**Two-axis welding positioner for robot cells**

**Who needs it and why**
- Fabricators who run their own robot welding cells and pay for the repairs. They need a floor-standing machine that tilts and turns the work under the torch, as two extra robot axes, with a hand-operated self-centring chuck for round work.

**Load and motion**
- Work of 200 kg, its centre up to 300 mm from the tilt axis and 100 mm off the turning axis
- Tilt ±90° at 70°/s; turn ±360° at 80°/s
- Repeatability ±0.2 mm at 250 mm radius
- Work 500 mm across turns freely at full tilt
- Chuck grips 20 to 350 mm outside diameter
- Holds its load when power fails; a runaway tilt is stopped mechanically

**Welding**
- Carries 500 A return current continuously, without harm to bearings or encoders
- Spatter, grinding dust, up to 40 °C
- Clear passage of at least 30 mm through the table's centre, for purge gas

**Size and fit**
- At most 1,200 × 600 mm with the table level; table face no higher than 700 mm; at most 350 kg
- Existing floor anchors: four M16 at 535 × 464 mm
- Existing fixtures: four M12 on a 450 mm circle, with a 10 mm locating pin midway between two of them
- Servo drives, 200 V three-phase, and safety controls stand in the cell's cabinet; cables unplug at the machine's rear
- Works inside the cell's guarding

**Upkeep**
- Parts that wear in normal welding are changed on site without taking off the table

**Business**
- 200 a year
- Ex-works price at most €15,000 without the cabinet
- The maker is a mid-sized machine builder with cutting, forming, welding, machining, painting and assembly. Regular suppliers provide castings, forgings, mouldings, extrusions, gears, heat treatment, plating, rubber, drives and electrical parts.

The designer's answer:

**What the work asks of the two axes**

The worst tilt case is the table at 90° with the work's centre 300 mm out: 200 × 9.81 × 0.3 = 590 N m. The table and chuck add to it. I allow 85 kg at 150 mm, which is 125 N m, so the tilt must hold about 715 N m before it accelerates anything. The turning axis sees 200 × 9.81 × 0.1 = 196 N m.

The table's height above the tilt axis costs torque directly, so everything between the two is kept flat.

**One upright or two**

A single upright with a cantilevered arm gives the best access. But about 355 kg of cradle and work would then hang some 300 mm from one bearing, roughly 1 kN m of overturning before any tilt torque. I choose two uprights with a cradle between them. The second bearing shares the weight, and its hollow shaft gives the cables a way in on the tilt axis.

The axis height follows from two limits. Work 500 mm across needs 250 mm below the axis at full tilt, and the table face may not pass 700 mm. At 460 mm the work clears the floor by 210 mm, and the level table face stands at 609 mm. The side plates have a U-shaped opening 554 mm wide, which leaves 27 mm on each side of the 500 mm faceplate.

**A frame from plate**

A cast frame would need a large pattern and cores, which 200 a year and the price aim don't support. I weld it from laser-cut S235: 20 mm uprights, 12 mm side plates and feet, and a rolled 6 mm trough across the bottom. The trough weighs about 10 kg; a flat 20 mm slab there would weigh 27 kg. The drive and bearing seats are bored after welding and faced 1 mm deep, so weld distortion doesn't reach the axes.

The drive's peak of 2,450 N m pulls on the anchors with 2,450 / 0.464 = 5.3 kN, shared by two. Gussets stiffen the feet beside them.

**The tilt drive and its stop**

A worm gear would be cheaper, but its play grows with wear and the robot would follow a seam that has moved. I take a bought cycloidal reducer of 141:1, rated 1,000 N m, whose own bearings carry the cradle. A 2 kW servo of 9.55 N m gives 9.55 × 141 × 0.8 = 1,080 N m. The axis is rated 920 N m against the 715 needed. At 70°/s the motor runs at 1,645 rpm, below its 2,000. Its 12 N m brake holds 1,690 N m. The motor lies in line with the axis; the length limit allows that, so there is no angle gearbox.

On the other side a sealed spherical roller bearing, 70 × 125 × 38 mm, accepts small misalignment between the uprights. Its outer ring floats, so the reducer alone locates the cradle along the axis.

If the control fails, an arm on the trunnion meets a polyurethane buffer at 95.5°, with a steel pin inside. The stop must bear the drive's peak and the load together, 3,160 N m. At 86 mm that is 37 kN on one block. Two 12 mm dowels take it at 37,000 / 226 = 164 MPa, so the block's screws needn't carry it in shear. The trunnion's own two dowels sit only 48.5 mm from the axis and see 3,160 / 0.0485 / 226 = 288 MPa, less what its screws' friction takes. The model has soft ISO 2338 pins, so hardened ISO 8734 ones must replace them before release.

**The table drive round an open centre**

A motor in line under the table is simplest, but it blocks the purge passage. I use a hollow cycloidal reducer of 32.54:1 and set the motor 64.4 mm to the side, driving through 17 and 86 teeth of module 1.25. The total is 165:1. A plain spur pair in a cast-iron housing also suits the price better than a complete bought rotary table.

The 3.8 N m servo gives 3.8 × 165 × 0.8 = 500 N m, and the axis is rated 490 against 196. At 80°/s it turns at about 2,200 rpm of its 3,000. The 4 N m brake holds 660 N m. The spur pair's largest backlash, 0.23 mm, shrinks through the reducer to 0.03 mm at 250 mm radius. A ground tube keeps a 36 mm passage, shut by a silicone plug when unused.

**500 A that must not cross a bearing**

The faceplate stands on a 4 mm phenolic disc, and its screws sit in phenolic cups. Such screws can't be tightened hard, so two 20 mm phenolic pins carry the table's torque. At the 1,200 N m peak they see 7.1 kN each, or 23 MPa in shear.

For the return I weigh a coiled cable against brushes. A cable would flex through 720° on every long cycle and end as a repair. Two copper-graphite brushes on a copper ring under the faceplate carry 500 A over 24 cm², or 21 A/cm². They have 10 mm to wear, and their holder slides out sideways after two screws. A copper bar carries the holder, and two 70 mm² leads end on its foot.

**A chuck for one pair of hands**

Two levers, with their knobs 263 mm from the centre, turn a three-start scroll. Its lead of 42 mm opens the jaws by their full 77 mm in under two turns; a single start would take five and a half. With stepped jaws that can be turned round, it grips 5 to 390 mm outside. Tilted work that turns could walk the scroll round, so an M10 screw clamps it. A power chuck would cost more and need a supply through the table.

Levers welded to the scroll, 272 mm long from the centre, would pass the side plates with only 5 mm to spare and could crush a hand. So the levers plug in, and none stays on a moving table. Their two sockets are welded to the scroll's rim and end 230 mm from the centre, inside the faceplate's edge. Each lever is a quenched and tempered 8 mm steel bar with a 25 mm ball knob. A spring round the bar, 65 mm long when free, pushes it out of its 35 mm deep socket when the hand lets go. At 260 N the bar bends with 260 × 0.033 = 8.6 N m, or 171 MPa. Over the last 3 mm of opening one knob would meet a slider, so that lever is let out and the other finishes the turn. The levers come loose with the machine, and aren't in the model yet.

The chuck body is cast iron. It finishes at about 17 kg, where a plate blank would start at 45 kg, so this pattern pays. Scroll, sliders and jaws are steel, the last two hardened where they work.

**Cables, covers and service**

Four leads pass the trunnion in an acetal liner of 42 mm bore: two for the weld return, and power and encoder for the table motor. Over 520 mm of free length, 90° of tilt twists them by less than 175° a metre. They end at a socket panel at the rear, and the tilt motor has its own panel.

Covers are 2 mm sheet with straight bends and rolled tops, which need no press tools. The table motor's cover has a screwed front lid, so its plugs can be reached.

The frame and cradle are welded, machined and painted first. The tilt reducer goes into its upright from outside. The bare cradle is lowered in and screwed to it while a straight driver still reaches. Trunnion and bearing follow through the idler upright. Then come the table reducer, gear housing and motor, the hub, the faceplate, the stops and sockets, and last the chuck and side covers. A pin on each axis finds its zero.

**Check against the brief**

- Payload: both drives meet it, 920 N m against 715 and 490 against 196. The table reducer's moment rating and both reducers' fitting sizes must be confirmed with their makers.
- The chuck misses part of it. By estimate its jaws hold 0.8 N m per mm of diameter, or 312 N m at the full 390 mm. A friction grip should hold twice the load, 392 N m, so 200 kg work that is 100 mm off centre must be bolted to the faceplate at any diameter. To be tested. This stays open: the buyer must be asked whether bolting will do, or the chuck needs a stronger grip.
- Travel and speeds: met, ±90° and ±360°, at 1,645 of 2,000 rpm and 2,200 of 3,000.
- Repeatability: to be tested.
- 500 mm work at full tilt: met, with 27 mm free at each side plate and 77 mm below.
- Grip range: met, 5 to 390 mm against 20 to 350, with the jaws turned round for the larger sizes.
- Power failure: met by both brakes, 1,690 N m against 715 and 660 against 196. End stop: sized for 3,160 N m at rest, but not yet for the blow. The energy of the moving work, cradle and rotor must be worked out against the buffer's 10 mm of travel, then the stop is to be tested.
- 500 A at 40 °C: to be tested for temperature, and the insulation that guards bearings and encoders for its resistance. Spatter and dust: to be tested, as the motor cover's cable window stays open.
- Centre passage: met through the table, 36 mm. It opens inside the motor cover, so a purge hose must turn there and leave by the cable window: to be tested.
- Footprint: met, 1,085 × 530 mm of 1,200 × 600 with the jaws wound fully out. Table height: met, 609 mm of 700.
- Mass: about 300 kg estimated, to be weighed.
- Anchors (535 × 464 mm), 200 V supply and rear sockets: met. Fixtures: holes and pin met, but a fixture that covers the centre needs the chuck off, which is three M10 screws.
- Wearing parts: met for brushes and jaws; missed for the copper ring, which needs the faceplate off once it is worn. Before release the ring must be split into halves that unscrew from below and come out sideways; how the brushes run over the joints has to be tested.
- Price: not costed, so €15,000 isn't shown until suppliers' quotes and shop hours are added up. The welded plate frame, the spur pair, the hand chuck and the simple sheet covers serve it.

One weak spot remains. Wound fully out, the jaws' sliders reach 188 + 77 = 265 mm from the centre. They pass the side plates with only 12 mm to spare and can crush a hand, so the machine depends on the cell's guarding. Whether the springs always clear the chuck levers from their sockets has to be tested: a lever left in would pass the side plates with only 1.5 mm, and one that sticks partly out can strike them. Before release the levers need a rack with a switch that keeps the drives off until both are in it. The model still has the copper ring in one piece.

design.py (build123d, millimetres) builds the pieces and their assembly, and ends with product, the parts list, where each made piece names the folder of its shop programs. Its other words: bodies: what moves as one, the first standing still; joins: how the copies of a body hold; joints: a tree, each at 0 in the pose drawn; after: joints that move first; holds_by: the pair that keeps a setting, or hand, or load; couples: gears, screws, belts and cables; followers: pushed along until they touch; springs: their two ends; cables: drawn only; order: each copy with the way it comes from, and how far; show: about six seconds of the product at work; stands: false if it is held, hung or bolted down; mounted: what a wall, door or bench holds; comes_out: pulls right out; carries: the load of its use; yearly: how many are made in a year; spec: the ratings, loads, sizes and flows of such a product; turn: leaves its place by turning; drives: what moves each axis; tools: tool points with their payload; unit: two parts of one bought reducer or screw; tolerances: datums, sizes and fits that matter, by piece. Part 1 of 4:

FILE: design.py
"""Two-axis P-type welding positioner, 200 kg: welded frame, tilting cradle, turning faceplate, lever chuck."""
import math
from collections import namedtuple

from build123d import *


# ---- Pose
TILT = 3.5
CHUCK_ANGLE = -68
LEVER_ANGLE = -75

# ---- Fits and threads
SLIP, WIDE_SLIP = 0.04, 0.07    # a spigot under its H7 seat, up to 110 mm and beyond
REGISTER = 0.02                 # a spigot that centres a reducer's input
MILLED_BAND = 0.04              # a register that is too wide for the boring head
RUN = 0.1                       # play of guides and plain journals
PRESS = 0.07
K6 = 0.01                       # js6 about a size that is so much over is k6
LEAD = 0.8                      # lead-in chamfer
EDGE_BREAK, SHEET_BREAK = 0.4, 0.3      # on the edges that a hand meets, of large plates and of the side covers; smaller pieces are tumbled
SPOT = 1                        # depth of the seats that are faced after welding
PITCH = {3: 0.5, 4: 0.7, 5: 0.8, 6: 1, 8: 1.25, 10: 1.5, 12: 1.75}
TAP_DRILL = {3: 2.5, 4: 3.3, 5: 4.2, 6: 5, 8: 6.8, 10: 8.5, 12: 10.2}
CLEARANCE = {3: 3.4, 4: 4.5, 5: 5.5, 6: 6.6, 8: 9, 10: 11}
COUNTERBORE = {5: (10, 5.5), 8: (14, 9), 10: (18, 11)}          # diameter, depth
CAP_HEAD = {3: (5.5, 2.5), 5: (8.5, 4), 6: (10, 5), 8: (13, 6), 10: (16, 8)}     # diameter, key
HEX_HEAD = {8: (13, 5.3), 10: (16, 6.4)}                        # flats, height
BUTTON_HEAD = {5: (9.5, 3), 8: (14, 5)}                         # diameter, key
SINK_D, SINK_HEAD = 9.4, 8.96   # M4 countersink and the head that lies in it
M8_WASHER, M8_LARGE, M8_CONICAL = (8.4, 16, 1.6), (8.4, 24, 2), (8.4, 18, 2)    # ISO 7089, ISO 7093, and DIN 6796 pressed flat
M5_BONDED, M6_BONDED = (5.7, 9, 1), (6.7, 10, 1)                # seal washers, which keep the grease from the motors' shafts
DOWEL_D, DOWEL_L, DOWEL_DEPTH, DOWEL_SLOT_L = 8, 20, 11, 10
HEAVY_DOWEL_D, HEAVY_DOWEL_L, HEAVY_DOWEL_DEPTH = 12, 24, 13    # these carry the end stop's load

# ---- Frame
AXIS_Z = 460
FRAME_L = 650
UPRIGHT_W, UPRIGHT_T = 280, 20
PLATE_T = 12                    # side plates, feet, ribs
U_W, U_Z, U_R, HORN_R = 554, 133, 190, 20
TROUGH_T, TROUGH_Z, TROUGH_R, TROUGH_LIP = 6, 112, 140, 10
FOOT_W, FOOT_SPAN, FOOT_CORNER = 115, 512, 10
ARCH_W = 200                    # the uprights stand on two legs
ARCH_H, ARCH_R = 60, 20
ANCHOR_D, ANCHOR_SPAN = 18, 464                                 # M16 floor anchors
GUSSET_T, GUSSET_SIDE, GUSSET_NOSE, GUSSET_SPAN = 8, 60, 20, 86
GUSSET_EYE_D, GUSSET_EYE_AT = 24, 25
INNER_X = FRAME_L / 2 - UPRIGHT_T
FOOT_X = (FRAME_L - FOOT_W) / 2
EARTH_AT = (-120, -400)         # M8 earth screw

# ---- Covers; on the uprights, Y is up from the tilt axis and Z is out from the outer face
SHEET_T, SHEET_R, RELIEF = 2, 2, 2
COVER_R, COVER_FLANGE, COVER_FLANGE_TOP, COVER_SCREW_X = 118, 20, -7, 128
IDLER_COVER_D, IDLER_COVER_DROP = 123, 374
DRIVE_COVER_D, DRIVE_COVER_DROP, DRIVE_COVER_KNEE, DRIVE_COVER_CHIN = 312, 202, 131, 146
COVER_GAP = 0.5                 # between a cover's floor and the upright
IDLER_COVER_LINE = [(0, IDLER_COVER_D), (-IDLER_COVER_DROP, IDLER_COVER_D), (-IDLER_COVER_DROP, COVER_GAP)]
DRIVE_COVER_LINE = [(0, DRIVE_COVER_D), (-DRIVE_COVER_CHIN, DRIVE_COVER_D), (-DRIVE_COVER_DROP, DRIVE_COVER_KNEE), (-DRIVE_COVER_DROP, COVER_GAP)]
IDLER_COVER_SCREWS = [(side * COVER_SCREW_X, y) for side in (1, -1) for y in (-22, -190, -359)]
DRIVE_COVER_SCREWS = [(side * COVER_SCREW_X, y) for side in (1, -1) for y in (-22, -189)]
HOOD_W, HOOD_D, HOOD_DROP, HOOD_CORNER = 226, 172, 233, 30
HOOD_FLANGE_W = 136
HOOD_SCREWS = [(x, y) for x in (-124, 124) for y in (-54, 54)]
WINDOW_W, WINDOW_BOTTOM = 80, -165                              # open at the top
LID_FLANGE_W, LID_TAB_W, LID_TAB, CLINCH_D = 140, 152, 28, 6.4  # the front is a lid, screwed from below to the deck and the cover's floor
LID_SCREWS, LID_TAB_SCREWS = ([(x, y) for x in (-60, 60)] for y in (-97, -70))

# ---- Cradle; z is up from the tilt axis
CHEEK_D, CHEEK_T, CHEEK_X = 210, 20, 241
CHEEK_PILOT, CHEEK_PILOT_H = 64, 6
CHEEK_PCD, CHEEK_SCREWS = 180, 8
DECK_D, DECK_W, DECK_T, DECK_Z, DECK_BLEND = 280, 140, 25, 25, 10
DECK_TOP = DECK_Z + DECK_T
TABLE_SEAT, BOX_SEAT = DECK_TOP - SPOT, DECK_Z + SPOT
RIB_L, RIB_HEEL, RIB_TOE = 103, 76, 17
CHEEK_WEB = CHEEK_T - SPOT
CHEEK_FACE, UPRIGHT_SEAT = CHEEK_X + CHEEK_WEB, FRAME_L / 2 - SPOT

# ---- Servos, both bought with brake and absolute encoder
Servo = namedtuple("Servo", "size length flange pilot pilot_h pcd screw shaft shaft_l end_screw rotor power_at encoder_at plug plug_pitch")
TILT_SERVO = Servo(130, 205, 12, 110, 5, 145, 8, 22, 55, 6, 66, 120, 186, 1.25 * IN, IN / 18)   # 130 mm flange, MS3102 size 20 power socket
TABLE_SERVO = Servo(80, 180, 8, 70, 3, 90, 6, 19, 35, 5, 42, 106, 164, 22, 1)                   # 80 mm flange, M22 power socket
KEY_W, KEY_PROUD, KEYWAY_DEPTH = 6, 2.5, 2.8                    # DIN 6885 6 x 6
ENCODER_PLUG, PLUG_H, PLUG_L, PLUG_THREAD = 16, 26, 34, 10

# ---- Tilt drive: RV-100N reducer; z is out from its seat on the drive upright
TILT_RATIO = 141
TILT_PILOT, TILT_CASE_D, TILT_CASE_T, TILT_PCD, TILT_SCREWS = 176, 208, 24, 192, 16
TILT_OUTPUT_D, TILT_OUTPUT_Z, TILT_OUTPUT_PCD, TILT_OUTPUT_SCREWS = 134, -30, 108, 12
TILT_O_RING, TILT_O_RING_Z, CORD = TILT_PILOT - 4, 40, 2.5
INPUT_BOSS_D, INPUT_STEM_D, INPUT_BOSS_Z, INPUT_END_Z = 40, 22, 28, 84
ADAPTER_FLANGE, ADAPTER_NECK_D, ADAPTER_L, ADAPTER_ROOM_D, ADAPTER_ROOM = 38, 166, 66, 124, 38
TILT_SEAL, TILT_SEAL_Z = (INPUT_BOSS_D, 55, 8), 48
ADAPTER_PLUG_Z = 31             # grease plugs
FLANGE_NECK_D, FLANGE_NECK, FLANGE_D, FLANGE_L = 200, 14, 208, 38
FLANGE_WEB = UPRIGHT_SEAT + TILT_OUTPUT_Z - CHEEK_FACE
FLANGE_DOWEL = (0, -36 - DOWEL_D / 2)

# ---- Idler side; z is out from the cheek for the trunnion, and out from the upright for the rest
TRUNNION_BORE, TRUNNION_D, TRUNNION_FLANGE = 48, 116, 22
TRUNNION_PCD, TRUNNION_SCREWS, TRUNNION_SHOULDER_D = 97, 8, 80
IDLER_BEARING, IDLER_BEARING_Z = (70, 125, 38), 39              # BS2-2214-2RS
CLIP_GROOVE_D, CLIP_GROOVE_W, CLIP_T = 67, 2.65, 2.5            # DIN 471 70 x 2.5
LINER_BORE, LINER_PROUD, LINER_COLLAR_D, LINER_COLLAR = 42, 3, 56, 3                    # keeps the cables off the steel
LINER_HOLE, LINER_RECESS = TRUNNION_BORE + 1, CHEEK_PILOT_H + LINER_COLLAR + 1          # in the idler cheek
HOUSING_PILOT, HOUSING_D, HOUSING_FLANGE, HOUSING_PCD, HOUSING_SCREWS = 150, 184, 15, 167, 6
HOUSING_DEPTH, HOUSING_LIP_D, HOUSING_LIP, CAP_BORE = 27, 112, 3, 92
TILT_MASTER_R, TILT_MASTER_ANGLE = 98, 150                      # an 8 mm pin through upright and cheek finds the level table

# ---- Tilt end stop: it bears the drive's peak and the rated work together, 3160 N m, which is 37 kN on a block
STOP_ANGLE, STOP_ARM_Z, ARM_T, TRUNNION_L = 95.5, 97, 25, 129
DOG_W, DOG_R, DOG_ANGLES = 20, 25, (90, 215, 325)               # the stop arm's dogs, in slots of the trunnion
ARM_FACED = ARM_T - 0.3                                         # the arm's plate is skimmed to this, so that its circlip always seats
CLIP_Z = (IDLER_BEARING_Z + IDLER_BEARING[2], STOP_ARM_Z + ARM_T)
ARM_HUB_R, ARM_CAM_R, ARM_CAM_ANGLE = 52, 62, 75
ARM_FLANK, ARM_L, ARM_CORNER, ARM_PLAY = 38, 108, 2, 0.4
BUFFER_BORE, BUFFER_D, BUFFER_H = 15.5, 50, 32                  # stretched over its pin
STOP_PIN_D, STOP_PIN_H, STOP_PIN_STUD = 16, 22, 12              # inside the buffer, which it keeps from being crushed
STOP_X, STOP_W, STOP_L, STOP_H = 86, 50, 110, 70
STOP_TOP = -ARM_FLANK - BUFFER_H
STOP_SCREWS, STOP_GRIP = (36, 84), 28                           # down from the block's top
STOP_DOWELS = [(x, -sum(STOP_SCREWS) / 2) for x in (-12, 12)]
ARM_MID = STOP_ARM_Z + ARM_T / 2 - (FRAME_L / 2 - CHEEK_FACE)

# ---- Brackets and sockets under the side covers
BRACKET_T, BRACKET_R, BRACKET_FOOT, BRACKET_SCREW_AT = 4, 4, 40, 26
SWITCH_D, SWITCH_L, SWITCH_X, SWITCH_TIP, SWITCH_NUT = 12, 55, 14, -62.5, 6
SWITCH_TRAVEL = 6               # each switch slides in a slot, to set where it trips
SWITCH_BRACKET_Y, SWITCH_BRACKET_W, SWITCH_BRACKET_H, SWITCH_BRACKET_SPAN = -96, 72, 60, 50
SHELF_X, SHELF_Y, SHELF_W, SHELF_H, SHELF_SPAN = 5, -300, 108, 114, 70
WELD_LEAD, POWER_LEAD, ENCODER_LEAD, SWITCH_LEAD, PIGTAIL = 16, 10, 8, 4, 4
LOOP_Y = -215                   # the four moving cables hang this low before they turn back into their glands
WELD_GLAND, WELD_GLAND_X, WELD_GLAND_Z = 25, (-4, 32), 92
MOTOR_GLAND, MOTOR_GLAND_X, MOTOR_GLAND_Z = 16, (14, -30), 55
GLAND_THREAD, GLAND_H = 9, 28
Socket = namedtuple("Socket", "shell flange span")              # MS3102 shell sizes 20, 18 and 14S; shell is the rear barrel
POWER_SOCKET, ENCODER_SOCKET, LIMIT_SOCKET = Socket(28.6, 38, 29.4), Socket(25.4, 35, 27), Socket(19.1, 30, 23)
WELD_SOCKET = Socket(34, 44, 35)
SOCKET_PLAY, SOCKET_THREAD = 1.4, 3.2                           # the panel's hole and the front barrel, over the rear barrel
SOCKET_FLANGE_T, SOCKET_BACK, WELD_TERMINAL, WELD_BARREL_Y = 3, 22, 50, 8.5
Panel = namedtuple("Panel", "y width height span sockets")      # sockets: kind, Y from the middle, Z
IDLER_PANEL = Panel(-285, 120, 98, 94, [(POWER_SOCKET, 30, 73), (ENCODER_SOCKET, -29, 32), (LIMIT_SOCKET, 30, 32), (WELD_SOCKET, -29, 73)])
DRIVE_PANEL = Panel(-128, 94, 60, 68, [(POWER_SOCKET, -22, 36), (ENCODER_SOCKET, 23, 36)])
PANEL_GAP = 1

# ---- Table drive: RV-50C reducer; z is up from its seat on the deck for the reducer, from the tilt axis for the rest
TABLE_RATIO = 32.54
TABLE_CASE_D, TABLE_CASE_T, TABLE_PILOT = 222, 26, 182
TABLE_PILOT_H, TABLE_PCD, TABLE_SCREWS, TABLE_H = 14, 204, 8, 50
TABLE_OUTPUT_D, TABLE_OUTPUT_PCD, TABLE_OUTPUT_SCREWS = 160, 116, 9
TABLE_O_RING, TABLE_O_RING_Z = TABLE_PILOT - 4, -7
MODULE, PINION_TEETH, GEAR_TEETH, BACKLASH = 1.25, 17, 86, 0.07
GEAR_Z, GEAR_W, GEAR_BORE, GEAR_PCD, GEAR_SCREWS = 20, 12, 60, 74, 6
GEAR_BEARING, GEAR_BEARING_Z = (55, 72, 9), 6                   # 6811
GEAR_END_PLAY = 0.5                                             # the bearing's seat is so much deeper, so that the housing's screws never clamp the reducer's input
GEAR_BEARING_FLOOR = GEAR_BEARING_Z - GEAR_END_PLAY
MOTOR_ANGLE, MOTOR_Z = 160, -37
MOTOR_R = MODULE * (PINION_TEETH + GEAR_TEETH) / 2
MOTOR_AT = (MOTOR_R * math.cos(math.radians(MOTOR_ANGLE)), MOTOR_R * math.sin(math.radians(MOTOR_ANGLE)))
PINION_SLEEVE_D, PINION_SLEEVE, PINION_NECK_D, PINION_KEYWAY = 30, (5, 40), 17.5, 26    # z from the motor's face
PINION_RELIEF_D = 26            # the keyway's slotting tool runs out into this groove
PINION_FACE = (GEAR_Z - 1 - MOTOR_Z, GEAR_Z + GEAR_W + 1 - MOTOR_Z)
PINION_SEAL, PINION_SEAL_Z, PINION_ROOM_D = (PINION_SLEEVE_D, 42, 7), 8, 33
BOX_L, BOX_W, BOX_FLANGE, BOX_CORNER, BOX_FILLET = 216, 164, 18, 12, 3
BOX_UNDER = BOX_SEAT - BOX_FLANGE
BOX_BODY = (-102, 44, -44, 63)                                  # x and y from and to
BOX_PILOT, BOX_PILOT_H, BOX_ROOM_D, BOX_FLOOR = 118, 5, 112, 17
BOX_RELIEF_D, BOX_BORE, BOX_SPOT_D, BOX_SPOT = 64, 44, 15, 2
BOX_SCREWS = [(x, y) for x in (-96, 96) for y in (-72, 72)]
BOX_DOWEL, BOX_PLUGS = (100, 0), [(50.5, 0), (0, -50.5)]
BOX_O_RING, BOX_O_RING_OFFSET, GROOVE_W, GROOVE_DEPTH = 146, 11, 3.5, 1.9
BOX_O_RING_AT = tuple(v * BOX_O_RING_OFFSET / MOTOR_R for v in MOTOR_AT)
P_CLIP_D, P_CLIP_W, P_CLIP_T, P_CLIP_EYE = POWER_LEAD + ENCODER_LEAD, 12, 2, 20         # grips the table motor's cables
P_CLIP_SEAT = Pos(-70, BOX_BODY[2], -29) * Rot(90, 0, 0)
TUBE_BORE, TUBE_D, TUBE_HEAD_D, TUBE_HEAD, TUBE_END = 36, 42, 46, 16, -12
TUBE_LEAD_D, TUBE_LEAD, TUBE_EDGE = 38, 7, 0.3                  # lead-in of 16 degrees for the seal's lip, DIN 3760
TUBE_SEAL, TUBE_SEAL_Z = (TUBE_D, 55, 7), -4

# ---- Table
TABLE_D, TABLE_T, TABLE_Z = 500, 24, 149
TABLE_UNDER = TABLE_Z - TABLE_T
WORK_PCD, WORK_HOLES, WORK_ANGLE = 450, 4, 18
MASTER_D, MASTER_ANGLE = 10, 153                                # a pin through faceplate and deck finds the table's zero; the hole also locates a fixture
HUB_Z, HUB_D, HUB_PILOT, HUB_PILOT_H, HUB_NOSE = TABLE_SEAT + TABLE_H, 200, 70, 4, 8
HUB_PCD, HUB_SCREWS, HUB_O_RING, HUB_DOWEL = 176, 9, 80, (TABLE_OUTPUT_PCD / 2, 0)
INSULATION_T, RING_D, RING_H, DISC_BORE, TABLE_BORE = 4, 80, 12, 80.5, 48
HUB_T = TABLE_UNDER - INSULATION_T - HUB_Z
CENTRE_PLUG_D, CENTRE_PLUG_HEAD, CENTRE_PLUG_L = 54, 3, 12      # keeps spatter out of the tube; it is pulled for a purge hose
SLEEVE_D, SLEEVE_BORE, SLEEVE_L, SLEEVE_FLOOR, SLEEVE_CUP_D = 12, 8.5, 13.5, 3, 25
SLEEVE_POCKET_D, SLEEVE_POCKET, SLEEVE_PLAY, SCREW_CAP_T = 30, 14, 0.3, 4
PIN_D, PIN_L, PIN_DEPTH, PIN_PCD, PIN_ANGLES = 20, 40, 15, 168, (20, 220)               # two insulating pins bear the table's peak torque alone, at 23 MPa in shear

# ---- Weld current collector: two copper-graphite brushes carry 500 A at 21 A/cm2; their holder comes out sideways under the table
COLLECTOR_D, COLLECTOR_BORE, COLLECTOR_T, COLLECTOR_PCD, COLLECTOR_SCREWS = 388, 280, 4, 296, 6
SHOE_X, SHOE_Y, SHOE_TOP = -171, 27, TABLE_UNDER - COLLECTOR_T
SHOE_T, SHOE_W, SHOE_H, SHOE_CORNER, SHOE_PLAY = 32, 40, 40, 5, 0.2                     # IEC 60136 size
SHOE_WEAR, SHOE_GIVE = 10, 3    # up to the wear stop, and down to the guide's floor
FERRULE_D, FERRULE_L, FERRULE_Z = 10, 13, 88                    # where the pigtail leaves a brush
HOLDER_T, HOLDER_W, HOLDER_Z, HOLDER_TOP, HOLDER_SCREW_Z = 40, 114, 58, 118, (68, 98)
GUIDE_FLOOR = SHOE_TOP - SHOE_H - SHOE_GIVE
WEAR_STOP_Y, WEAR_STOP_Z = 52, FERRULE_Z + FERRULE_D / 2 + SHOE_WEAR + 5 / 2            # an M5 screw across the ferrule's slot
SPRING_D, SPRING_WIRE, SPRING_FREE, SPRING_COILS = 18, 1.4, 56, 6                       # 44 N on a new brush, 30 N on a worn one
SPRING_Z, SPRING_L, SPRING_SEAT_D = 61, 25, 20
BAR_T, BAR_W, BAR_X = 10, 50, SHOE_X - HOLDER_T / 2             # the terminal bar, which carries the holder
BAR_R, BAR_UNDER = 10, DECK_Z - INSULATION_T - BAR_T            # its foot lies under the deck
BAR_HEEL, BAR_TOE, BAR_FOOT_W, BAR_CORNER = -179, -138, 96, 5
BAR_SCREWS, LUG_SPOTS = [(-165, y) for y in (36, -36)], [(-148, y) for y in (9.5, -9.5)]
BAR_GAP = 8                     # air round the bar where it passes the deck
Lug = namedtuple("Lug", "length barrel axis")                   # from the screw to the barrel's mouth; the barrel, and its height over the seat
LUG_T, BRAID_LUG, WELD_LUG = 4, Lug(38, 15, 8), Lug(40, 16.5, 8.5)                      # for 50 and 70 mm2
WELD_CLIP_D, WELD_CLIP_X, WELD_CLIP_EYE = 2 * WELD_LEAD, -225, 24                       # grips both weld leads under the deck
MOTOR_LEAD_DIP = 8              # the table motor's cables enter the liner so much lower than they leave it, to pass under that clip

# ---- Chuck; z is up from the faceplate
CHUCK_D, CHUCK_BORE, CHUCK_UNDER, CHUCK_H, CHUCK_PCD = 400, 130, 19, 38, 180
RAIL_W, RAIL_H, RAIL_FILLET = 50, 5, 2
CHUCK_HUB_D, CHUCK_PILOT, CHUCK_PILOT_H = 210, 140, 3
RETAINER_D, RETAINER_BORE, RETAINER_T, RETAINER_ANGLE = 250, CHUCK_PILOT + 1, 4, 30
JAW_W, WAIST_W, TONGUE_Z, SLOT_FLOOR = 24, 16, (28, 36), 13
SCROLL_D, SCROLL_FLOOR = 390, 14
SCROLL_PITCH, SCROLL_STARTS, SCROLL_R, SCROLL_ARCS = 14, 3, 116, 5                      # the ribs keep near the hub, where their friction takes least of the levers' torque
SCROLL_LEAD = SCROLL_PITCH * SCROLL_STARTS
SCROLL_STEP = SCROLL_LEAD / 6   # the spiral unwinds from a hexagon of this side
FELT_PCD, FELT_T, FELT_GROOVE = 228, 3, 2.4                     # keeps out grit and steadies the scroll
TONGUE_PLAY = 0.2               # allows for a slider's bow after its teeth are hardened
TOOTH_W, TOOTH_Z, TEETH = 6.5, 14.5, range(-6, 5)
SLIDER_IN, SLIDER_OUT, SLIDER_TOP, JAW_STROKE = 20, 188, 51, 77
JAW_NOSE, JAW_NOSE_W, JAW_STEPS = 2, 4, ((42, 69), (118, 35))   # radius and height of each step
JAW_ROOT = 0.5                  # radius at the foot of the upper step
SERRATION, SERRATION_DEPTH, NECK_PLAIN = 3, 1.2, 10             # 90 degree grooves in the gripping faces
JAW_SCREWS, TENON_W, TENON_H = (60, 100), 14, 4
TENON_AT = sum(JAW_SCREWS) / 2
LEVER_W, LEVER_T, LEVER_R, LEVER_Z, LEVER_CORNER, LEVER_BORE = 30, 12, 230, 1.8, 6, 8.2        # the levers' sockets, which pass under the sliders' teeth
LEVERS = 2                      # one for each hand
LOCK_R, LOCK_ANGLE, LOCK_L = 160, 150, 30                       # an M10 screw clamps the scroll, so that tilted work can't walk it round

UP = (Align.CENTER, Align.CENTER, Align.MIN)
DOWN = (Align.CENTER, Align.CENTER, Align.MAX)


# ---- Patterns and features

def polar(radius, angle):
    return radius * math.cos(math.radians(angle)), radius * math.sin(math.radians(angle))


def circle_of(pcd, count, start=0):
    return [polar(pcd / 2, start + 360 * k / count) for k in range(count)]


def square_of(span, centre=(0, 0)):
    return [(centre[0] + a * span / 2, centre[1] + b * span / 2) for a in (-1, 1) for b in (-1, 1)]


def from_top(spots, z):
    return [Pos(x, y, z) for x, y in spots]


def from_below(spots, z):
    return [Pos(x, y, z) * Rot(180, 0, 0) for x, y in spots]


TILT_SPOTS = circle_of(TILT_PCD, TILT_SCREWS, 180 / TILT_SCREWS)
TILT_OUTPUT_SPOTS = circle_of(TILT_OUTPUT_PCD, TILT_OUTPUT_SCREWS, 180 / TILT_OUTPUT_SCREWS)
TILT_MOTOR_SPOTS = circle_of(TILT_SERVO.pcd, 4, 45)
CHEEK_SPOTS = circle_of(CHEEK_PCD, CHEEK_SCREWS)
TRUNNION_SPOTS = circle_of(TRUNNION_PCD, TRUNNION_SCREWS, 180 / TRUNNION_SCREWS)
TRUNNION_DOWELS = circle_of(TRUNNION_PCD, 2, 90)
HOUSING_SPOTS = circle_of(HOUSING_PCD, HOUSING_SCREWS)
TILT_MASTER = polar(TILT_MASTER_R, TILT_MASTER_ANGLE)
STOP_SPOTS = [(side * STOP_X, STOP_TOP - down) for side in (1, -1) for down in STOP_SCREWS]
STOP_DOWEL_SPOTS = [(side * STOP_X + x, STOP_TOP + y) for side in (1, -1) for x, y in STOP_DOWELS]
SWITCH_BRACKET_SPOTS = [(side * SWITCH_BRACKET_SPAN / 2, SWITCH_BRACKET_Y - BRACKET_SCREW_AT) for side in (1, -1)]
SHELF_SPOTS = [(SHELF_X + BRACKET_SCREW_AT, SHELF_Y + side * SHELF_SPAN / 2) for side in (1, -1)]
IDLER_PANEL_SPOTS = [(BRACKET_SCREW_AT - COVER_R, IDLER_PANEL.y + side * IDLER_PANEL.span / 2) for side in (1, -1)]
DRIVE_PANEL_SPOTS = [(COVER_R - BRACKET_SCREW_AT, DRIVE_PANEL.y + side * DRIVE_PANEL.span / 2) for side in (1, -1)]
TABLE_SPOTS = circle_of(TABLE_PCD, TABLE_SCREWS, 180 / TABLE_SCREWS)
TABLE_OUTPUT_SPOTS = circle_of(TABLE_OUTPUT_PCD, TABLE_OUTPUT_SCREWS, 180 / TABLE_OUTPUT_SCREWS)
TABLE_MOTOR_SPOTS = [(MOTOR_AT[0] + x, MOTOR_AT[1] + y) for x, y in circle_of(TABLE_SERVO.pcd, 4, 45)]
GEAR_SPOTS = circle_of(GEAR_PCD, GEAR_SCREWS)
HUB_SPOTS = circle_of(HUB_PCD, HUB_SCREWS)
PIN_SPOTS = [polar(PIN_PCD / 2, angle) for angle in PIN_ANGLES]
WORK_SPOTS = circle_of(WORK_PCD, WORK_HOLES, WORK_ANGLE)
TABLE_MASTER, DECK_MASTER = polar(WORK_PCD / 2, MASTER_ANGLE), (WORK_PCD / 2, 0)
COLLECTOR_SPOTS = circle_of(COLLECTOR_PCD, COLLECTOR_SCREWS)
SHOE_SPOTS = [(0, SHOE_Y), (0, -SHOE_Y)]
WELD_CLIP_SPOT = (WELD_CLIP_X, -WELD_CLIP_EYE)
CHUCK_SPOTS = circle_of(CHUCK_PCD, 3, 60)
RETAINER_SPOTS = circle_of(CHUCK_PCD, 3, RETAINER_ANGLE)
LOCK_SPOT = polar(LOCK_R, LOCK_ANGLE)
JAW_ANGLES = (0, 120, 240)
JAW_SPOTS = [(x, 0) for x in JAW_SCREWS]

# Full thread in blind holes, by the screw's size
THREAD_DEPTH = {4: 10, 5: 10, 6: 14, 8: 14, 10: 14}
DEEP_THREAD = {8: 16, 10: 19}


def drill_depth(size, depth):
    return depth + 2 * PITCH[size]


def tapped_hole(size, depth=None):
    """A blind thread over its tap drill."""
    depth = depth or THREAD_DEPTH[size]
    Hole(size / 2, depth)
    Hole(TAP_DRILL[size] / 2, drill_depth(size, depth))


def counterbored_hole(size, depth=None):
    diameter, usual = COUNTERBORE[size]
    CounterBoreHole(CLEARANCE[size] / 2, diameter / 2, depth or usual)


def seat(diameter, depth, lead=LEAD):
    """A bore with its lead-in."""
    Cylinder(diameter / 2, depth, align=DOWN, mode=Mode.SUBTRACT)
    Cone(diameter / 2, diameter / 2 + lead, lead, align=DOWN, mode=Mode.SUBTRACT)


def free_edges(plate, welded):
    """The edges of a plate's two faces, but for those that are welded."""
    return plate.edges().filter_by(Plane.XY).filter_by(lambda edge: not welded(edge @ 0.5))


def skin_edges(sheet, first):
    """The cut edges round one side of a bent sheet: the face first, and all that run on from it without a corner."""
    skin, rim = [first], []
    for face in skin:
        for edge in face.edges():
            other = next(f for f in sheet.faces() if f != face and edge in f.edges())
            if face.normal_at(edge @ 0.5).get_angle(other.normal_at(edge @ 0.5)) > 45:
                rim.append(edge)
            elif other not in skin:
                skin.append(other)
    return rim


def o_ring_groove(bore):
    with BuildSketch() as groove:
        Circle(bore / 2 + GROOVE_W)
        Circle(bore / 2, mode=Mode.SUBTRACT)
    return groove.sketch


def corners(points):
    return zip(points[-1:] + points[:-1], points, points[1:] + points[:1])


def left_turn(a, b, c):
    return (b[0] - a[0]) * (c[1] - b[1]) - (b[1] - a[1]) * (c[0] - b[0]) > 0


def broken(points, size=LEAD):
    """A counter-clockwise half section (radius, z) with its outside corners chamfered."""
    out = []
    for a, b, c in corners(points):
        if left_turn(a, b, c) and b[0] > 0:
            cut = min(size, math.dist(a, b) / 3, math.dist(b, c) / 3)
            cut = math.floor(cut * 10 + 1e-6) / 10
            out += [tuple(v + (w - v) * cut / math.dist(b, end) for v, w in zip(b, end)) for end in (a, c)]
        else:
            out.append(b)
    return out


def stepped(outside, inside):
    """A half section from steps (diameter, z from, z to), both listed upward."""
    rim = [(d / 2, z) for d, *ends in outside for z in ends]
    bore = [(d / 2, z) for d, *ends in inside for z in ends]
    return rim + bore[::-1]


def half_section(points):
    with BuildSketch(Plane.XZ) as section:
        Polygon(*points, align=None)
    return section.sketch


def beside(line, gap):
    """The polyline that runs gap to the left of another."""
    ways = [(Vector(*b) - Vector(*a)).normalized() for a, b in zip(line, line[1:])]
    lefts = [Vector(-way.Y, way.X) for way in ways]
    shifts = [(a + b) / (1 + a.dot(b)) for a, b in zip(lefts[:1] + lefts, lefts + lefts[-1:])]
    return [(x + gap * shift.X, y + gap * shift.Y) for (x, y), shift in zip(line, shifts)]


def rounded(plane, points, radii):
    """A polygon on a plane; radii maps the number of a corner to its radius."""
    with BuildSketch(plane) as shape:
        Polygon(*points, align=None)
        for k, radius in radii.items():
            fillet(shape.vertices().sort_by_distance((*points[k], 0))[0], radius)
    return shape.sketch


def bent_section(plane, line, thickness, radius):
    """Bent sheet, lying to the left of a line that only turns left."""
    count = len(line)
    radii = {k: radius + thickness for k in range(1, count - 1)} | {count + k: radius for k in range(1, count - 1)}
    return rounded(plane, line + beside(line, thickness)[::-1], radii)


def gear_outline(teeth):
    """Involute teeth of 20 degrees, the first on +X."""
    pitch_r = MODULE * teeth / 2
    base_r, tip_r, root_r = pitch_r * math.cos(math.radians(20)), pitch_r + MODULE, pitch_r - 1.25 * MODULE
    foot_r = max(base_r, pitch_r - 0.85 * MODULE)

    def half_tooth(r):
        involute = lambda at: math.tan(a := math.acos(min(base_r / at, 1))) - a
        return math.degrees((math.pi * MODULE / 2 - BACKLASH) / (2 * pitch_r) + involute(pitch_r) - involute(r))

    with BuildSketch() as outline:
        with BuildLine():
            for k in range(teeth):
                at, step = 360 * k / teeth, 360 / teeth
                rising, falling, following = ([polar(r, mid + way * half_tooth(r)) for r in (foot_r, pitch_r, tip_r)] for mid, way in ((at, -1), (at, 1), (at + step, -1)))
                ThreePointArc(*rising)
                ThreePointArc(rising[2], polar(tip_r, at), falling[2])
                ThreePointArc(*falling)
                ThreePointArc(falling[0], polar(root_r, at + step / 2), following[0])
        make_face()
    return outline.sketch


# ---- Frame

def side_plate_outline():
    with BuildSketch() as outline:
        with Locations((0, PLATE_T)):
            Rectangle(FRAME_L, AXIS_Z - PLATE_T, align=(Align.CENTER, Align.MIN))
        with Locations((0, U_Z)):
            RectangleRounded(U_W, 2 * AXIS_Z, U_R, align=(Align.CENTER, Align.MIN), mode=Mode.SUBTRACT)
        fillet(outline.vertices().group_by(Axis.Y)[-1].sort_by(Axis.X)[1:3], HORN_R)
    return outline.sketch


def make_side_plate():
    with BuildPart() as part:
        extrude(side_plate_outline(), PLATE_T)
        chamfer(part.edges().filter_by(Plane.XY), EDGE_BREAK)
    return part.part


def upright_outline():
    with BuildSketch() as outline:
        Circle(UPRIGHT_W / 2)
        Rectangle(UPRIGHT_W, AXIS_Z - PLATE_T, align=(Align.CENTER, Align.MAX))
        with Locations((0, PLATE_T - AXIS_Z)):
            RectangleRounded(ARCH_W, 2 * ARCH_H, ARCH_R, mode=Mode.SUBTRACT)
    return outline.sketch


def upright_foot(at):
    return math.isclose(at.Y, PLATE_T - AXIS_Z)


def make_drive_upright():
    with BuildPart() as part:
        extrude(upright_outline(), -UPRIGHT_T)
        chamfer(free_edges(part, upright_foot), EDGE_BREAK)
        Hole(TILT_CASE_D / 2 + SPOT, SPOT)
        with Locations((0, 0, -SPOT)):
            seat(TILT_PILOT, UPRIGHT_T)
        with Locations(*TILT_SPOTS):
            Hole(8 / 2)
        with Locations(*DRIVE_COVER_SCREWS):
            tapped_hole(5)
        with Locations(*DRIVE_PANEL_SPOTS):
            tapped_hole(6)
    return part.part


def make_idler_upright():
    with BuildPart() as part:
        extrude(upright_outline(), -UPRIGHT_T)
        chamfer(free_edges(part, upright_foot), EDGE_BREAK)
        Hole(HOUSING_D / 2 + SPOT, SPOT)
        with Locations((0, 0, -SPOT)):
            seat(HOUSING_PILOT, UPRIGHT_T)
        with Locations(*STOP_SPOTS):
            tapped_hole(10)
        with Locations(*STOP_DOWEL_SPOTS):
            Hole(HEAVY_DOWEL_D / 2, HEAVY_DOWEL_DEPTH)
        with Locations(TILT_MASTER):
            Hole(DOWEL_D / 2)
        with Locations(*from_top(HOUSING_SPOTS, -SPOT), Pos(*EARTH_AT)):
            tapped_hole(8)
        with Locations(*IDLER_PANEL_SPOTS, *SHELF_SPOTS, *SWITCH_BRACKET_SPOTS):
            tapped_hole(6)
        with Locations(*IDLER_COVER_SCREWS):
            tapped_hole(5)
    return part.part


TROUGH_TOP = TROUGH_Z + TROUGH_R + TROUGH_LIP
TROUGH_LINE = [(-INNER_X, TROUGH_TOP), (-INNER_X, TROUGH_Z - TROUGH_T), (INNER_X, TROUGH_Z - TROUGH_T), (INNER_X, TROUGH_TOP)]


def make_trough():
    with BuildPart() as part:
        extrude(bent_section(Plane.XZ, TROUGH_LINE, TROUGH_T, TROUGH_R), UPRIGHT_W / 2, both=True)
    return part.part


def make_foot():
    with BuildPart() as part:
        with BuildSketch() as outline:
            with Locations((0, -ARCH_W / 2)):
                Rectangle(FOOT_W, (FOOT_SPAN - ARCH_W) / 2, align=(Align.CENTER, Align.MAX))
            chamfer(outline.vertices().group_by(Axis.Y)[0], FOOT_CORNER)
        extrude(amount=PLATE_T)
        with Locations((0, -ANCHOR_SPAN / 2)):
            Hole(ANCHOR_D / 2)
    return part.part


def make_gusset():
    with BuildPart() as part:
        with BuildSketch():
            Polygon((0, 0), (GUSSET_SIDE, 0), (GUSSET_SIDE, GUSSET_NOSE), (GUSSET_NOSE, GUSSET_SIDE), (0, GUSSET_SIDE), align=None)
        extrude(amount=GUSSET_T)
        with Locations((GUSSET_EYE_AT, GUSSET_EYE_AT)):
            Hole(GUSSET_EYE_D / 2)
    return part.part


# ---- Covers

def panel_notch(panel):
    return panel.y - panel.width / 2 - PANEL_GAP, panel.y + panel.width / 2 + PANEL_GAP, panel.height + PANEL_GAP


def shell_side(line):
    """The outline (Y, Z) of a shell's straight side, which its end plate closes."""
    inner = beside(line, SHEET_T)
    return inner[:-1] + [(inner[-1][0], 0), (0, 0)]


def shell_flanges(line, panel, rear):
    """The stretches (Y from, Y to) of a side that carry a flange; at the rear the socket panel parts them."""
    bottom, (low, high, _) = shell_side(line)[-2][0], panel_notch(panel)
    return [(bottom, low), (high, COVER_FLANGE_TOP)] if rear else [(bottom, COVER_FLANGE_TOP)]


BEND_ZONE = SHEET_T + SHEET_R + RELIEF


def make_shell(line, panel, rear, screws):
    """The rolled round top of a side cover with its two straight sides and their flanges."""
    side, (low, high, notch) = shell_side(line), panel_notch(panel)
    inner_r = COVER_R - SHEET_T
    with BuildPart() as part:
        with BuildSketch():
            Circle(COVER_R)
            Circle(inner_r, mode=Mode.SUBTRACT)
            split(bisect_by=Plane.XZ, keep=Keep.BOTTOM)
        extrude(amount=side[0][1])
        for x in (inner_r, -COVER_R):
            extrude(rounded(Plane.YZ.offset(x), side, dict.fromkeys(range(1, len(line) - 1), SHEET_R)), SHEET_T, dir=(1, 0, 0))
        with Locations((0, COVER_FLANGE_TOP + RELIEF, 0)):
            Box(3 * COVER_R, AXIS_Z, BEND_ZONE, align=(Align.CENTER, Align.MAX, Align.MIN), mode=Mode.SUBTRACT)
        with Locations((rear * COVER_R, (low + high) / 2, 0)):      # room for the socket panel
            Box(COVER_R, high - low, notch, align=UP, mode=Mode.SUBTRACT)
        for way in (1, -1):
            for start, end in shell_flanges(line, panel, way == rear):
                across = Plane((0, start, 0), x_dir=(way, 0, 0), z_dir=(0, -way, 0))
                extrude(bent_section(across, [(inner_r, BEND_ZONE), (inner_r, 0), (COVER_R + COVER_FLANGE, 0)], SHEET_T, SHEET_R), end - start, dir=(0, 1, 0))
        chamfer(skin_edges(part, part.faces().sort_by(SortBy.AREA)[-1]), SHEET_BREAK)
        with Locations(*screws):
            Hole(CLEARANCE[5] / 2)
    return part.part


def make_cover_end(line):
    """The round-topped end of a side cover, bent under to form its floor."""
    with BuildPart() as part:
        extrude(bent_section(Plane.YZ, line, SHEET_T, SHEET_R), COVER_R, both=True)
        with BuildSketch(Plane.XY.offset(line[0][1])):
            Circle(COVER_R)
            split(bisect_by=Plane.XZ, keep=Keep.BOTTOM)
        extrude(amount=-SHEET_T)
        chamfer(skin_edges(part, part.faces().sort_by(Axis.Z)[-1]), SHEET_BREAK)
    return part.part


def make_idler_cover_shell():
    return make_shell(IDLER_COVER_LINE, IDLER_PANEL, -1, IDLER_COVER_SCREWS)


def make_idler_cover_end():
    return make_cover_end(IDLER_COVER_LINE)


def make_drive_cover_shell():
    return make_shell(DRIVE_COVER_LINE, DRIVE_PANEL, 1, DRIVE_COVER_SCREWS)


def make_drive_cover_end():
    return make_cover_end(DRIVE_COVER_LINE)


HOOD_LINE = [(-HOOD_W / 2, DECK_Z), (-HOOD_W / 2, HOOD_CORNER - HOOD_DROP), (HOOD_CORNER - HOOD_W / 2, -HOOD_DROP),
             (HOOD_W / 2 - HOOD_CORNER, -HOOD_DROP), (HOOD_W / 2, HOOD_CORNER - HOOD_DROP), (HOOD_W / 2, DECK_Z)]


def make_motor_cover_band():
    inner_x = HOOD_W / 2 - SHEET_T
    with BuildPart() as part:
        extrude(bent_section(Plane.XZ, HOOD_LINE, SHEET_T, SHEET_R), HOOD_D / 2 - SHEET_T, both=True)
        with Locations((0, 0, DECK_Z)):
            Box(2 * HOOD_W, HOOD_FLANGE_W + 2 * RELIEF, BEND_ZONE, align=DOWN, mode=Mode.SUBTRACT)
        for way in (1, -1):
            across = Plane((0, 0, DECK_Z), x_dir=(way, 0, 0), z_dir=(0, way, 0))
            extrude(bent_section(across, [(inner_x, BEND_ZONE), (inner_x, 0), (HOOD_W / 2 + COVER_FLANGE, 0)], SHEET_T, SHEET_R), HOOD_FLANGE_W / 2, both=True)
        with Locations(*HOOD_SCREWS):
            Hole(CLEARANCE[5] / 2)
        with Locations(*LID_TAB_SCREWS):
            Hole(CLINCH_D / 2)
        with Locations((0, SHEET_T - HOOD_D / 2, -HOOD_DROP)):      # room for the lid's bend
            Box(LID_TAB_W + RELIEF, 2 * SHEET_R, SHEET_T, align=UP, mode=Mode.SUBTRACT)
        with BuildSketch(Plane.YZ):
            with Locations((0, WINDOW_BOTTOM)):
                RectangleRounded(WINDOW_W, HOOD_DROP, SHEET_R, align=(Align.CENTER, Align.MIN))
        extrude(amount=-HOOD_W, mode=Mode.SUBTRACT)
    return part.part


def hood_outline(plane=Plane.XY):
    return rounded(plane, HOOD_LINE, dict.fromkeys(range(1, 5), SHEET_R + SHEET_T))


def make_motor_cover_face():
    with BuildPart() as part:
        extrude(hood_outline(), SHEET_T)
    return part.part


LID_BOTTOM = SHEET_R - HOOD_DROP


def make_motor_cover_lid():
    front, inner, under = HOOD_D / 2, HOOD_D / 2 - SHEET_T, -HOOD_DROP - SHEET_T
    with BuildPart() as part:
        extrude(hood_outline(Plane.XZ.offset(inner)), SHEET_T)
        split(bisect_by=Plane.XY.offset(LID_BOTTOM))
        extrude(bent_section(Plane.YZ, [(-front, under + BEND_ZONE), (-front, under), (LID_TAB - front, under)], SHEET_T, SHEET_R), LID_TAB_W / 2, both=True)
        with Locations((0, 0, DECK_Z)):
            Box(LID_FLANGE_W + 2 * RELIEF, 2 * HOOD_D, BEND_ZONE, align=DOWN, mode=Mode.SUBTRACT)
        across = Plane((0, 0, DECK_Z), x_dir=(0, -1, 0), z_dir=(1, 0, 0))
        extrude(bent_section(across, [(inner, BEND_ZONE), (inner, 0), (front + COVER_FLANGE, 0)], SHEET_T, SHEET_R), LID_FLANGE_W / 2, both=True)
        with Locations(*LID_SCREWS, *LID_TAB_SCREWS):
            Hole(CLEARANCE[5] / 2)
    return part.part


# ---- Cradle

def deck_outline():
    with BuildSketch() as outline:
        Circle(DECK_D / 2)
        Rectangle(2 * CHEEK_X, DECK_W)
        fillet(outline.vertices().filter_by(lambda v: abs(v.X) < CHEEK_X), DECK_BLEND)
        with Locations(((BAR_X - BAR_T - BAR_GAP + BAR_HEEL) / 2, 0)):
            RectangleRounded(BAR_HEEL - BAR_X + BAR_T + BAR_GAP, BAR_W + 2 * BAR_GAP, BAR_GAP, mode=Mode.SUBTRACT)
    return outline.sketch


def deck_end(at):
    return math.isclose(abs(at.X), CHEEK_X)


def make_deck():
    with BuildPart() as part:
        extrude(deck_outline(), DECK_T)
        chamfer(free_edges(part, deck_end), EDGE_BREAK)
        extrude(box_flange_outline(SPOT), SPOT, mode=Mode.SUBTRACT)
        with Locations((0, 0, DECK_T)):
            Hole(TABLE_CASE_D / 2 + SPOT, SPOT)
        with Locations((0, 0, DECK_T - SPOT)):
            seat(TABLE_PILOT, TABLE_PILOT_H + 1)
        with Locations(*from_below([(0, 0)], SPOT)):
            seat(BOX_PILOT, DECK_T)
        with Locations(MOTOR_AT):
            Hole(PINION_ROOM_D / 2)
        with Locations(*TABLE_SPOTS):
            Hole(10 / 2)
        with Locations(DECK_MASTER):
            Hole(MASTER_D / 2)
        with Locations(*from_below(BAR_SCREWS, 0)):
            tapped_hole(8)
        with Locations(*from_below(BOX_SCREWS, SPOT)):
            tapped_hole(8, DEEP_THREAD[8])
        with Locations(*from_below([*HOOD_SCREWS, *LID_SCREWS, WELD_CLIP_SPOT], 0)):
            tapped_hole(5)
        with Locations(*from_below([BOX_DOWEL], SPOT)):
            Hole(DOWEL_D / 2, DOWEL_DEPTH)
    return part.part


def cheek_plate(flange, recess=CHEEK_PILOT_H + 1):
    """A disc with the seat for a flange at z = 0."""
    with BuildPart() as part:
        with Locations((0, 0, SPOT)):
            Cylinder(CHEEK_D / 2, CHEEK_T, align=DOWN)
            Hole(flange / 2 + SPOT, SPOT)
        seat(CHEEK_PILOT, recess)
    return part.part


def make_drive_cheek():
    with BuildPart() as part:
        add(cheek_plate(FLANGE_NECK_D))
        with Locations(*from_below(CHEEK_SPOTS, -CHEEK_WEB)):
            counterbored_hole(10)
        with Locations(FLANGE_DOWEL):
            Hole(DOWEL_D / 2, DOWEL_DEPTH)
    return part.part


def make_idler_cheek():
    with BuildPart() as part:
        add(cheek_plate(TRUNNION_D, LINER_RECESS))
        Hole(LINER_HOLE / 2)
        with Locations(*TRUNNION_SPOTS):
            tapped_hole(8)
        with Locations(*TRUNNION_DOWELS):
            Hole(HEAVY_DOWEL_D / 2, HEAVY_DOWEL_DEPTH)
        with Locations((*TILT_MASTER, SPOT)):
            Hole(DOWEL_D / 2, DOWEL_DEPTH)
    return part.part


def make_rib():
    with BuildPart() as part:
        with BuildSketch():
            Polygon((0, 0), (-RIB_L, 0), (-RIB_L, -RIB_TOE), (0, -RIB_HEEL), align=None)
        extrude(amount=PLATE_T)
    return part.part


# ---- Tilt drive and idler

FLANGE_SECTION = broken(stepped(
    [(CHEEK_PILOT - SLIP, -CHEEK_PILOT_H, 0), (FLANGE_NECK_D, 0, FLANGE_NECK), (FLANGE_D, FLANGE_NECK, FLANGE_L)],
    [(TRUNNION_BORE, -CHEEK_PILOT_H, FLANGE_WEB), (TILT_OUTPUT_D, FLANGE_WEB, FLANGE_L)]))


def make_output_flange():
    with BuildPart() as part:
        revolve(half_section(FLANGE_SECTION), Axis.Z)
        with Locations(*from_below(TILT_OUTPUT_SPOTS, 0)):
            counterbored_hole(10)
        with Locations(*from_below(CHEEK_SPOTS, 0)):
            tapped_hole(10, DEEP_THREAD[10])
        with Locations(*from_below([FLANGE_DOWEL], 0)):
            Hole(DOWEL_D / 2, DOWEL_DEPTH)
    return part.part


ADAPTER_PILOT_Z = ADAPTER_L - TILT_SERVO.pilot_h - 1
ADAPTER_SECTION = broken(stepped(
    [(TILT_CASE_D, 0, ADAPTER_FLANGE), (ADAPTER_NECK_D, ADAPTER_FLANGE, ADAPTER_L)],
    [(TILT_PILOT, 0, TILT_CASE_T + 1), (ADAPTER_ROOM_D, TILT_CASE_T + 1, ADAPTER_ROOM), (INPUT_BOSS_D + 6, ADAPTER_ROOM, TILT_SEAL_Z),
     (TILT_SEAL[1], TILT_SEAL_Z, ADAPTER_PILOT_Z), (TILT_SERVO.pilot, ADAPTER_PILOT_Z, ADAPTER_L)]))
ADAPTER_PLUGS = [Pos(0, way * TILT_CASE_D / 2, ADAPTER_PLUG_Z) * Rot(-90 * way, 0, 0) for way in (1, -1)]


def make_motor_adapter():
    with BuildPart() as part:
        revolve(half_section(ADAPTER_SECTION), Axis.Z)
        with Locations(*TILT_SPOTS):
            Hole(CLEARANCE[8] / 2)
        with Locations(*from_top(TILT_MOTOR_SPOTS, ADAPTER_L)):
            tapped_hole(8, DEEP_THREAD[8])
        with Locations(*ADAPTER_PLUGS):
            Hole(8 / 2, THREAD_DEPTH[8])
            Hole(TAP_DRILL[8] / 2, TILT_CASE_D / 2 - ADAPTER_ROOM_D / 4)
    return part.part


JOURNAL_D = IDLER_BEARING[0]
TRUNNION_SECTION = broken(stepped(
    [(CHEEK_PILOT - SLIP, -CHEEK_PILOT_H, 0), (TRUNNION_D, 0, TRUNNION_FLANGE), (TRUNNION_SHOULDER_D, TRUNNION_FLANGE, IDLER_BEARING_Z), (JOURNAL_D + K6, IDLER_BEARING_Z, TRUNNION_L)],
    [(TRUNNION_BORE, -CHEEK_PILOT_H, TRUNNION_L)]))


def dogs(width, radius):
    with BuildSketch() as bars:
        with Locations(*[Rot(0, 0, angle) * Pos(radius, 0) for angle in DOG_ANGLES]):
            Rectangle(JOURNAL_D, width, align=(Align.MIN, Align.CENTER))
    return bars.sketch

def make_trunnion():
    with BuildPart() as part:
        revolve(half_section(TRUNNION_SECTION), Axis.Z)
        with BuildSketch(*[Plane.XY.offset(z) for z in CLIP_Z]):
            Circle(JOURNAL_D)
            Circle(CLIP_GROOVE_D / 2, mode=Mode.SUBTRACT)
        extrude(amount=CLIP_GROOVE_W, mode=Mode.SUBTRACT)
        extrude(dogs(DOG_W, DOG_R / 2).moved(Pos(0, 0, STOP_ARM_Z)), TRUNNION_L, mode=Mode.SUBTRACT)
        with Locations(*from_top(TRUNNION_SPOTS, TRUNNION_FLANGE)):
            counterbored_hole(8)
        with Locations(*TRUNNION_DOWELS):
            Hole(HEAVY_DOWEL_D / 2)
    return part.part


LINER_D, LINER_ENDS, LINER_COLLAR_Z = TRUNNION_BORE - 3 * RUN, (-CHEEK_WEB - LINER_PROUD, TRUNNION_L + LINER_PROUD), 0.5 - LINER_RECESS
LINER_SECTION = broken(stepped(
    [(LINER_D, LINER_ENDS[0], LINER_COLLAR_Z), (LINER_COLLAR_D, LINER_COLLAR_Z, LINER_COLLAR_Z + LINER_COLLAR), (LINER_D, LINER_COLLAR_Z + LINER_COLLAR, LINER_ENDS[1])],
    [(LINER_BORE, *LINER_ENDS)]))
LINER_SECTION[5:7] = [(LINER_COLLAR_D / 2, LINER_COLLAR_Z + LINER_COLLAR)]      # the collar's back edge stays square


def make_trunnion_liner():
    """Its collar is shut in between the cheek and the trunnion."""
    with BuildPart() as part:
        revolve(half_section(LINER_SECTION), Axis.Z)
    return part.part


HOUSING_SECTION = broken(stepped(
    [(HOUSING_PILOT - WIDE_SLIP, -HOUSING_DEPTH - HOUSING_LIP, 0), (HOUSING_D, 0, HOUSING_FLANGE)],
    [(HOUSING_LIP_D, -HOUSING_DEPTH - HOUSING_LIP, -HOUSING_DEPTH), (IDLER_BEARING[1], -HOUSING_DEPTH, HOUSING_FLANGE)]))


def make_bearing_housing():
    with BuildPart() as part:
        revolve(half_section(HOUSING_SECTION), Axis.Z)
        with Locations(*HOUSING_SPOTS):
            Hole(CLEARANCE[8] / 2)
    return part.part


def make_bearing_cap():
    with BuildPart() as part:
        Cylinder(HOUSING_D / 2, BRACKET_T, align=UP)
        Hole(CAP_BORE / 2)
        with Locations(*HOUSING_SPOTS):
            Hole(CLEARANCE[8] / 2)
    return part.part


def make_stop_arm():
    """A flank lands flat on a buffer about 5 degrees past each end of the tilt. At 2 degrees past, the cam half covers an inductive switch, about 2 mm off its face."""
    lean = math.radians(STOP_ANGLE - 90)
    flank = [((ARM_FLANK - y * math.sin(lean)) / math.cos(lean), y) for y in (0, ARM_L)]
    with BuildPart() as part:
        with BuildSketch() as outline:
            Circle(ARM_CAM_R)
            Polygon((0, 0), polar(2 * ARM_L, 90 - ARM_CAM_ANGLE), (0, 2 * ARM_L), polar(2 * ARM_L, 90 + ARM_CAM_ANGLE), align=None, mode=Mode.INTERSECT)
            Circle(ARM_HUB_R)
            Polygon(*flank, *[(-x, y) for x, y in flank[::-1]], align=None)
            fillet(outline.vertices(), ARM_CORNER)
        extrude(amount=ARM_FACED)
        with BuildSketch():
            Circle((JOURNAL_D + ARM_PLAY) / 2)
            add(dogs(DOG_W - ARM_PLAY, DOG_R), mode=Mode.SUBTRACT)
        extrude(amount=ARM_FACED, mode=Mode.SUBTRACT)
    return part.part


BUFFER_SEAT = Pos(0, 0, ARM_MID) * Rot(-90, 0, 0)


def make_stop_block():
    with BuildPart() as part:
        Box(STOP_W, STOP_L, STOP_H, align=(Align.CENTER, Align.MAX, Align.MIN))
        with Locations(*from_top([(0, -down) for down in STOP_SCREWS], STOP_H)):
            counterbored_hole(10, STOP_H - STOP_GRIP)
        with Locations(*STOP_DOWELS):
            Hole(HEAVY_DOWEL_D / 2)
        with Locations(BUFFER_SEAT):
            tapped_hole(10)
    return part.part


def bracket_line(height):
    return [(0, height), (0, 0), (BRACKET_FOOT, 0)]


def make_bracket(width, height, span, holes, tapped=(), slots=()):
    """An angle with its foot on z = 0, toward +Y; holes and slots in its standing leg are (diameter, X, Z)."""
    with BuildPart() as part:
        extrude(bent_section(Plane.YZ, bracket_line(height), BRACKET_T, BRACKET_R), width / 2, both=True)
        with Locations((-span / 2, BRACKET_SCREW_AT), (span / 2, BRACKET_SCREW_AT)):
            Hole(CLEARANCE[6] / 2)
        for diameter, x, z in [*holes, *tapped]:
            with Locations(Plane.XZ * Pos(x, z)):
                Hole(diameter / 2, BRACKET_T)
        for diameter, x, z in slots:
            with BuildSketch(Plane.XZ * Pos(x, z)):
                SlotCenterToCenter(SWITCH_TRAVEL, diameter)
            extrude(amount=-BRACKET_T, mode=Mode.SUBTRACT)
    return part.part


SWITCH_SLOTS = [(SWITCH_D + 0.5, side * SWITCH_X, ARM_MID) for side in (1, -1)]
GLAND_HOLES = [(WELD_GLAND, x, WELD_GLAND_Z) for x in WELD_GLAND_X] + [(MOTOR_GLAND, x, MOTOR_GLAND_Z) for x in MOTOR_GLAND_X]


def panel_holes(panel, rear):
    """The holes for the sockets' shells, and the M3 threads for their flanges."""
    shells = [(kind.shell + SOCKET_PLAY, rear * y, z) for kind, y, z in panel.sockets]
    threads = [(3, *spot) for kind, y, z in panel.sockets for spot in square_of(kind.span, (rear * y, z))]
    return shells, threads


def make_switch_bracket():
    return make_bracket(SWITCH_BRACKET_W, SWITCH_BRACKET_H, SWITCH_BRACKET_SPAN, [], slots=SWITCH_SLOTS)


def make_gland_shelf():
    return make_bracket(SHELF_W, SHELF_H, SHELF_SPAN, GLAND_HOLES)


def make_idler_socket_panel():
    return make_bracket(IDLER_PANEL.width, IDLER_PANEL.height, IDLER_PANEL.span, *panel_holes(IDLER_PANEL, -1))


def make_drive_socket_panel():
    return make_bracket(DRIVE_PANEL.width, DRIVE_PANEL.height, DRIVE_PANEL.span, *panel_holes(DRIVE_PANEL, 1))


# ---- Table drive

def box_flange_outline(margin=0):
    with BuildSketch() as outline:
        RectangleRounded(BOX_L + 2 * margin, BOX_W + 2 * margin, BOX_CORNER + margin)
    return outline.sketch


def box_body_outline():
    x0, x1, y0, y1 = BOX_BODY
    with BuildSketch() as outline:
        with Locations(((x0 + x1) / 2, (y0 + y1) / 2)):
            RectangleRounded(x1 - x0, y1 - y0, BOX_CORNER / 2)
    return outline.sketch


def make_gear_housing():
    with BuildPart() as part:
        extrude(box_flange_outline().moved(Pos(0, 0, BOX_UNDER)), BOX_FLANGE)
        extrude(box_body_outline().moved(Pos(0, 0, BOX_UNDER)), MOTOR_Z - BOX_UNDER)
        fillet(part.faces().filter_by(Plane.XY).sort_by(Axis.Z)[1].inner_wires().edges(), BOX_FILLET)
        with Locations((0, 0, BOX_SEAT)):
            Cylinder((BOX_PILOT - REGISTER) / 2, BOX_PILOT_H, align=UP)
        chamfer(part.edges().group_by(Axis.Z)[-1], LEAD)
        with Locations((0, 0, BOX_FLOOR)):
            Cylinder(BOX_ROOM_D / 2, DECK_TOP, align=UP, mode=Mode.SUBTRACT)
            seat(GEAR_BEARING[1], BOX_FLOOR - GEAR_BEARING_FLOOR)
            Hole(BOX_RELIEF_D / 2, BOX_FLOOR - GEAR_BEARING_Z + 2)
        with Locations((0, 0, GEAR_BEARING_Z - 2)):
            seat(TUBE_SEAL[1], GEAR_BEARING_Z - 2 - TUBE_SEAL_Z)
        Hole(BOX_BORE / 2)
        with Locations(*from_below([MOTOR_AT], MOTOR_Z)):
            seat(TABLE_SERVO.pilot, TABLE_SERVO.pilot_h + 1)
            Hole(PINION_ROOM_D / 2)
        with Locations(*from_below([MOTOR_AT], MOTOR_Z + TABLE_SERVO.pilot_h + 1)):
            seat(PINION_SEAL[1], PINION_SEAL_Z + PINION_SEAL[2] - TABLE_SERVO.pilot_h - 1)
        extrude(o_ring_groove(BOX_O_RING).moved(Pos(*BOX_O_RING_AT, BOX_SEAT)), -GROOVE_DEPTH, mode=Mode.SUBTRACT)
        with Locations(*from_below(BOX_SCREWS, BOX_UNDER)):
            CounterBoreHole(CLEARANCE[8] / 2, BOX_SPOT_D / 2, BOX_SPOT)
        with Locations(BOX_DOWEL):
            Hole(DOWEL_D / 2)
        with Locations(*BOX_PLUGS):
            Hole(8 / 2)
        with Locations(*from_below(TABLE_MOTOR_SPOTS, MOTOR_Z)):
            tapped_hole(6)
        with Locations(P_CLIP_SEAT):
            tapped_hole(5)
    return part.part


PINION_TIP_D, GEAR_TIP_D = MODULE * (PINION_TEETH + 2), MODULE * (GEAR_TEETH + 2)
PINION_POCKET_Z = PINION_FACE[1] - COUNTERBORE[5][1]
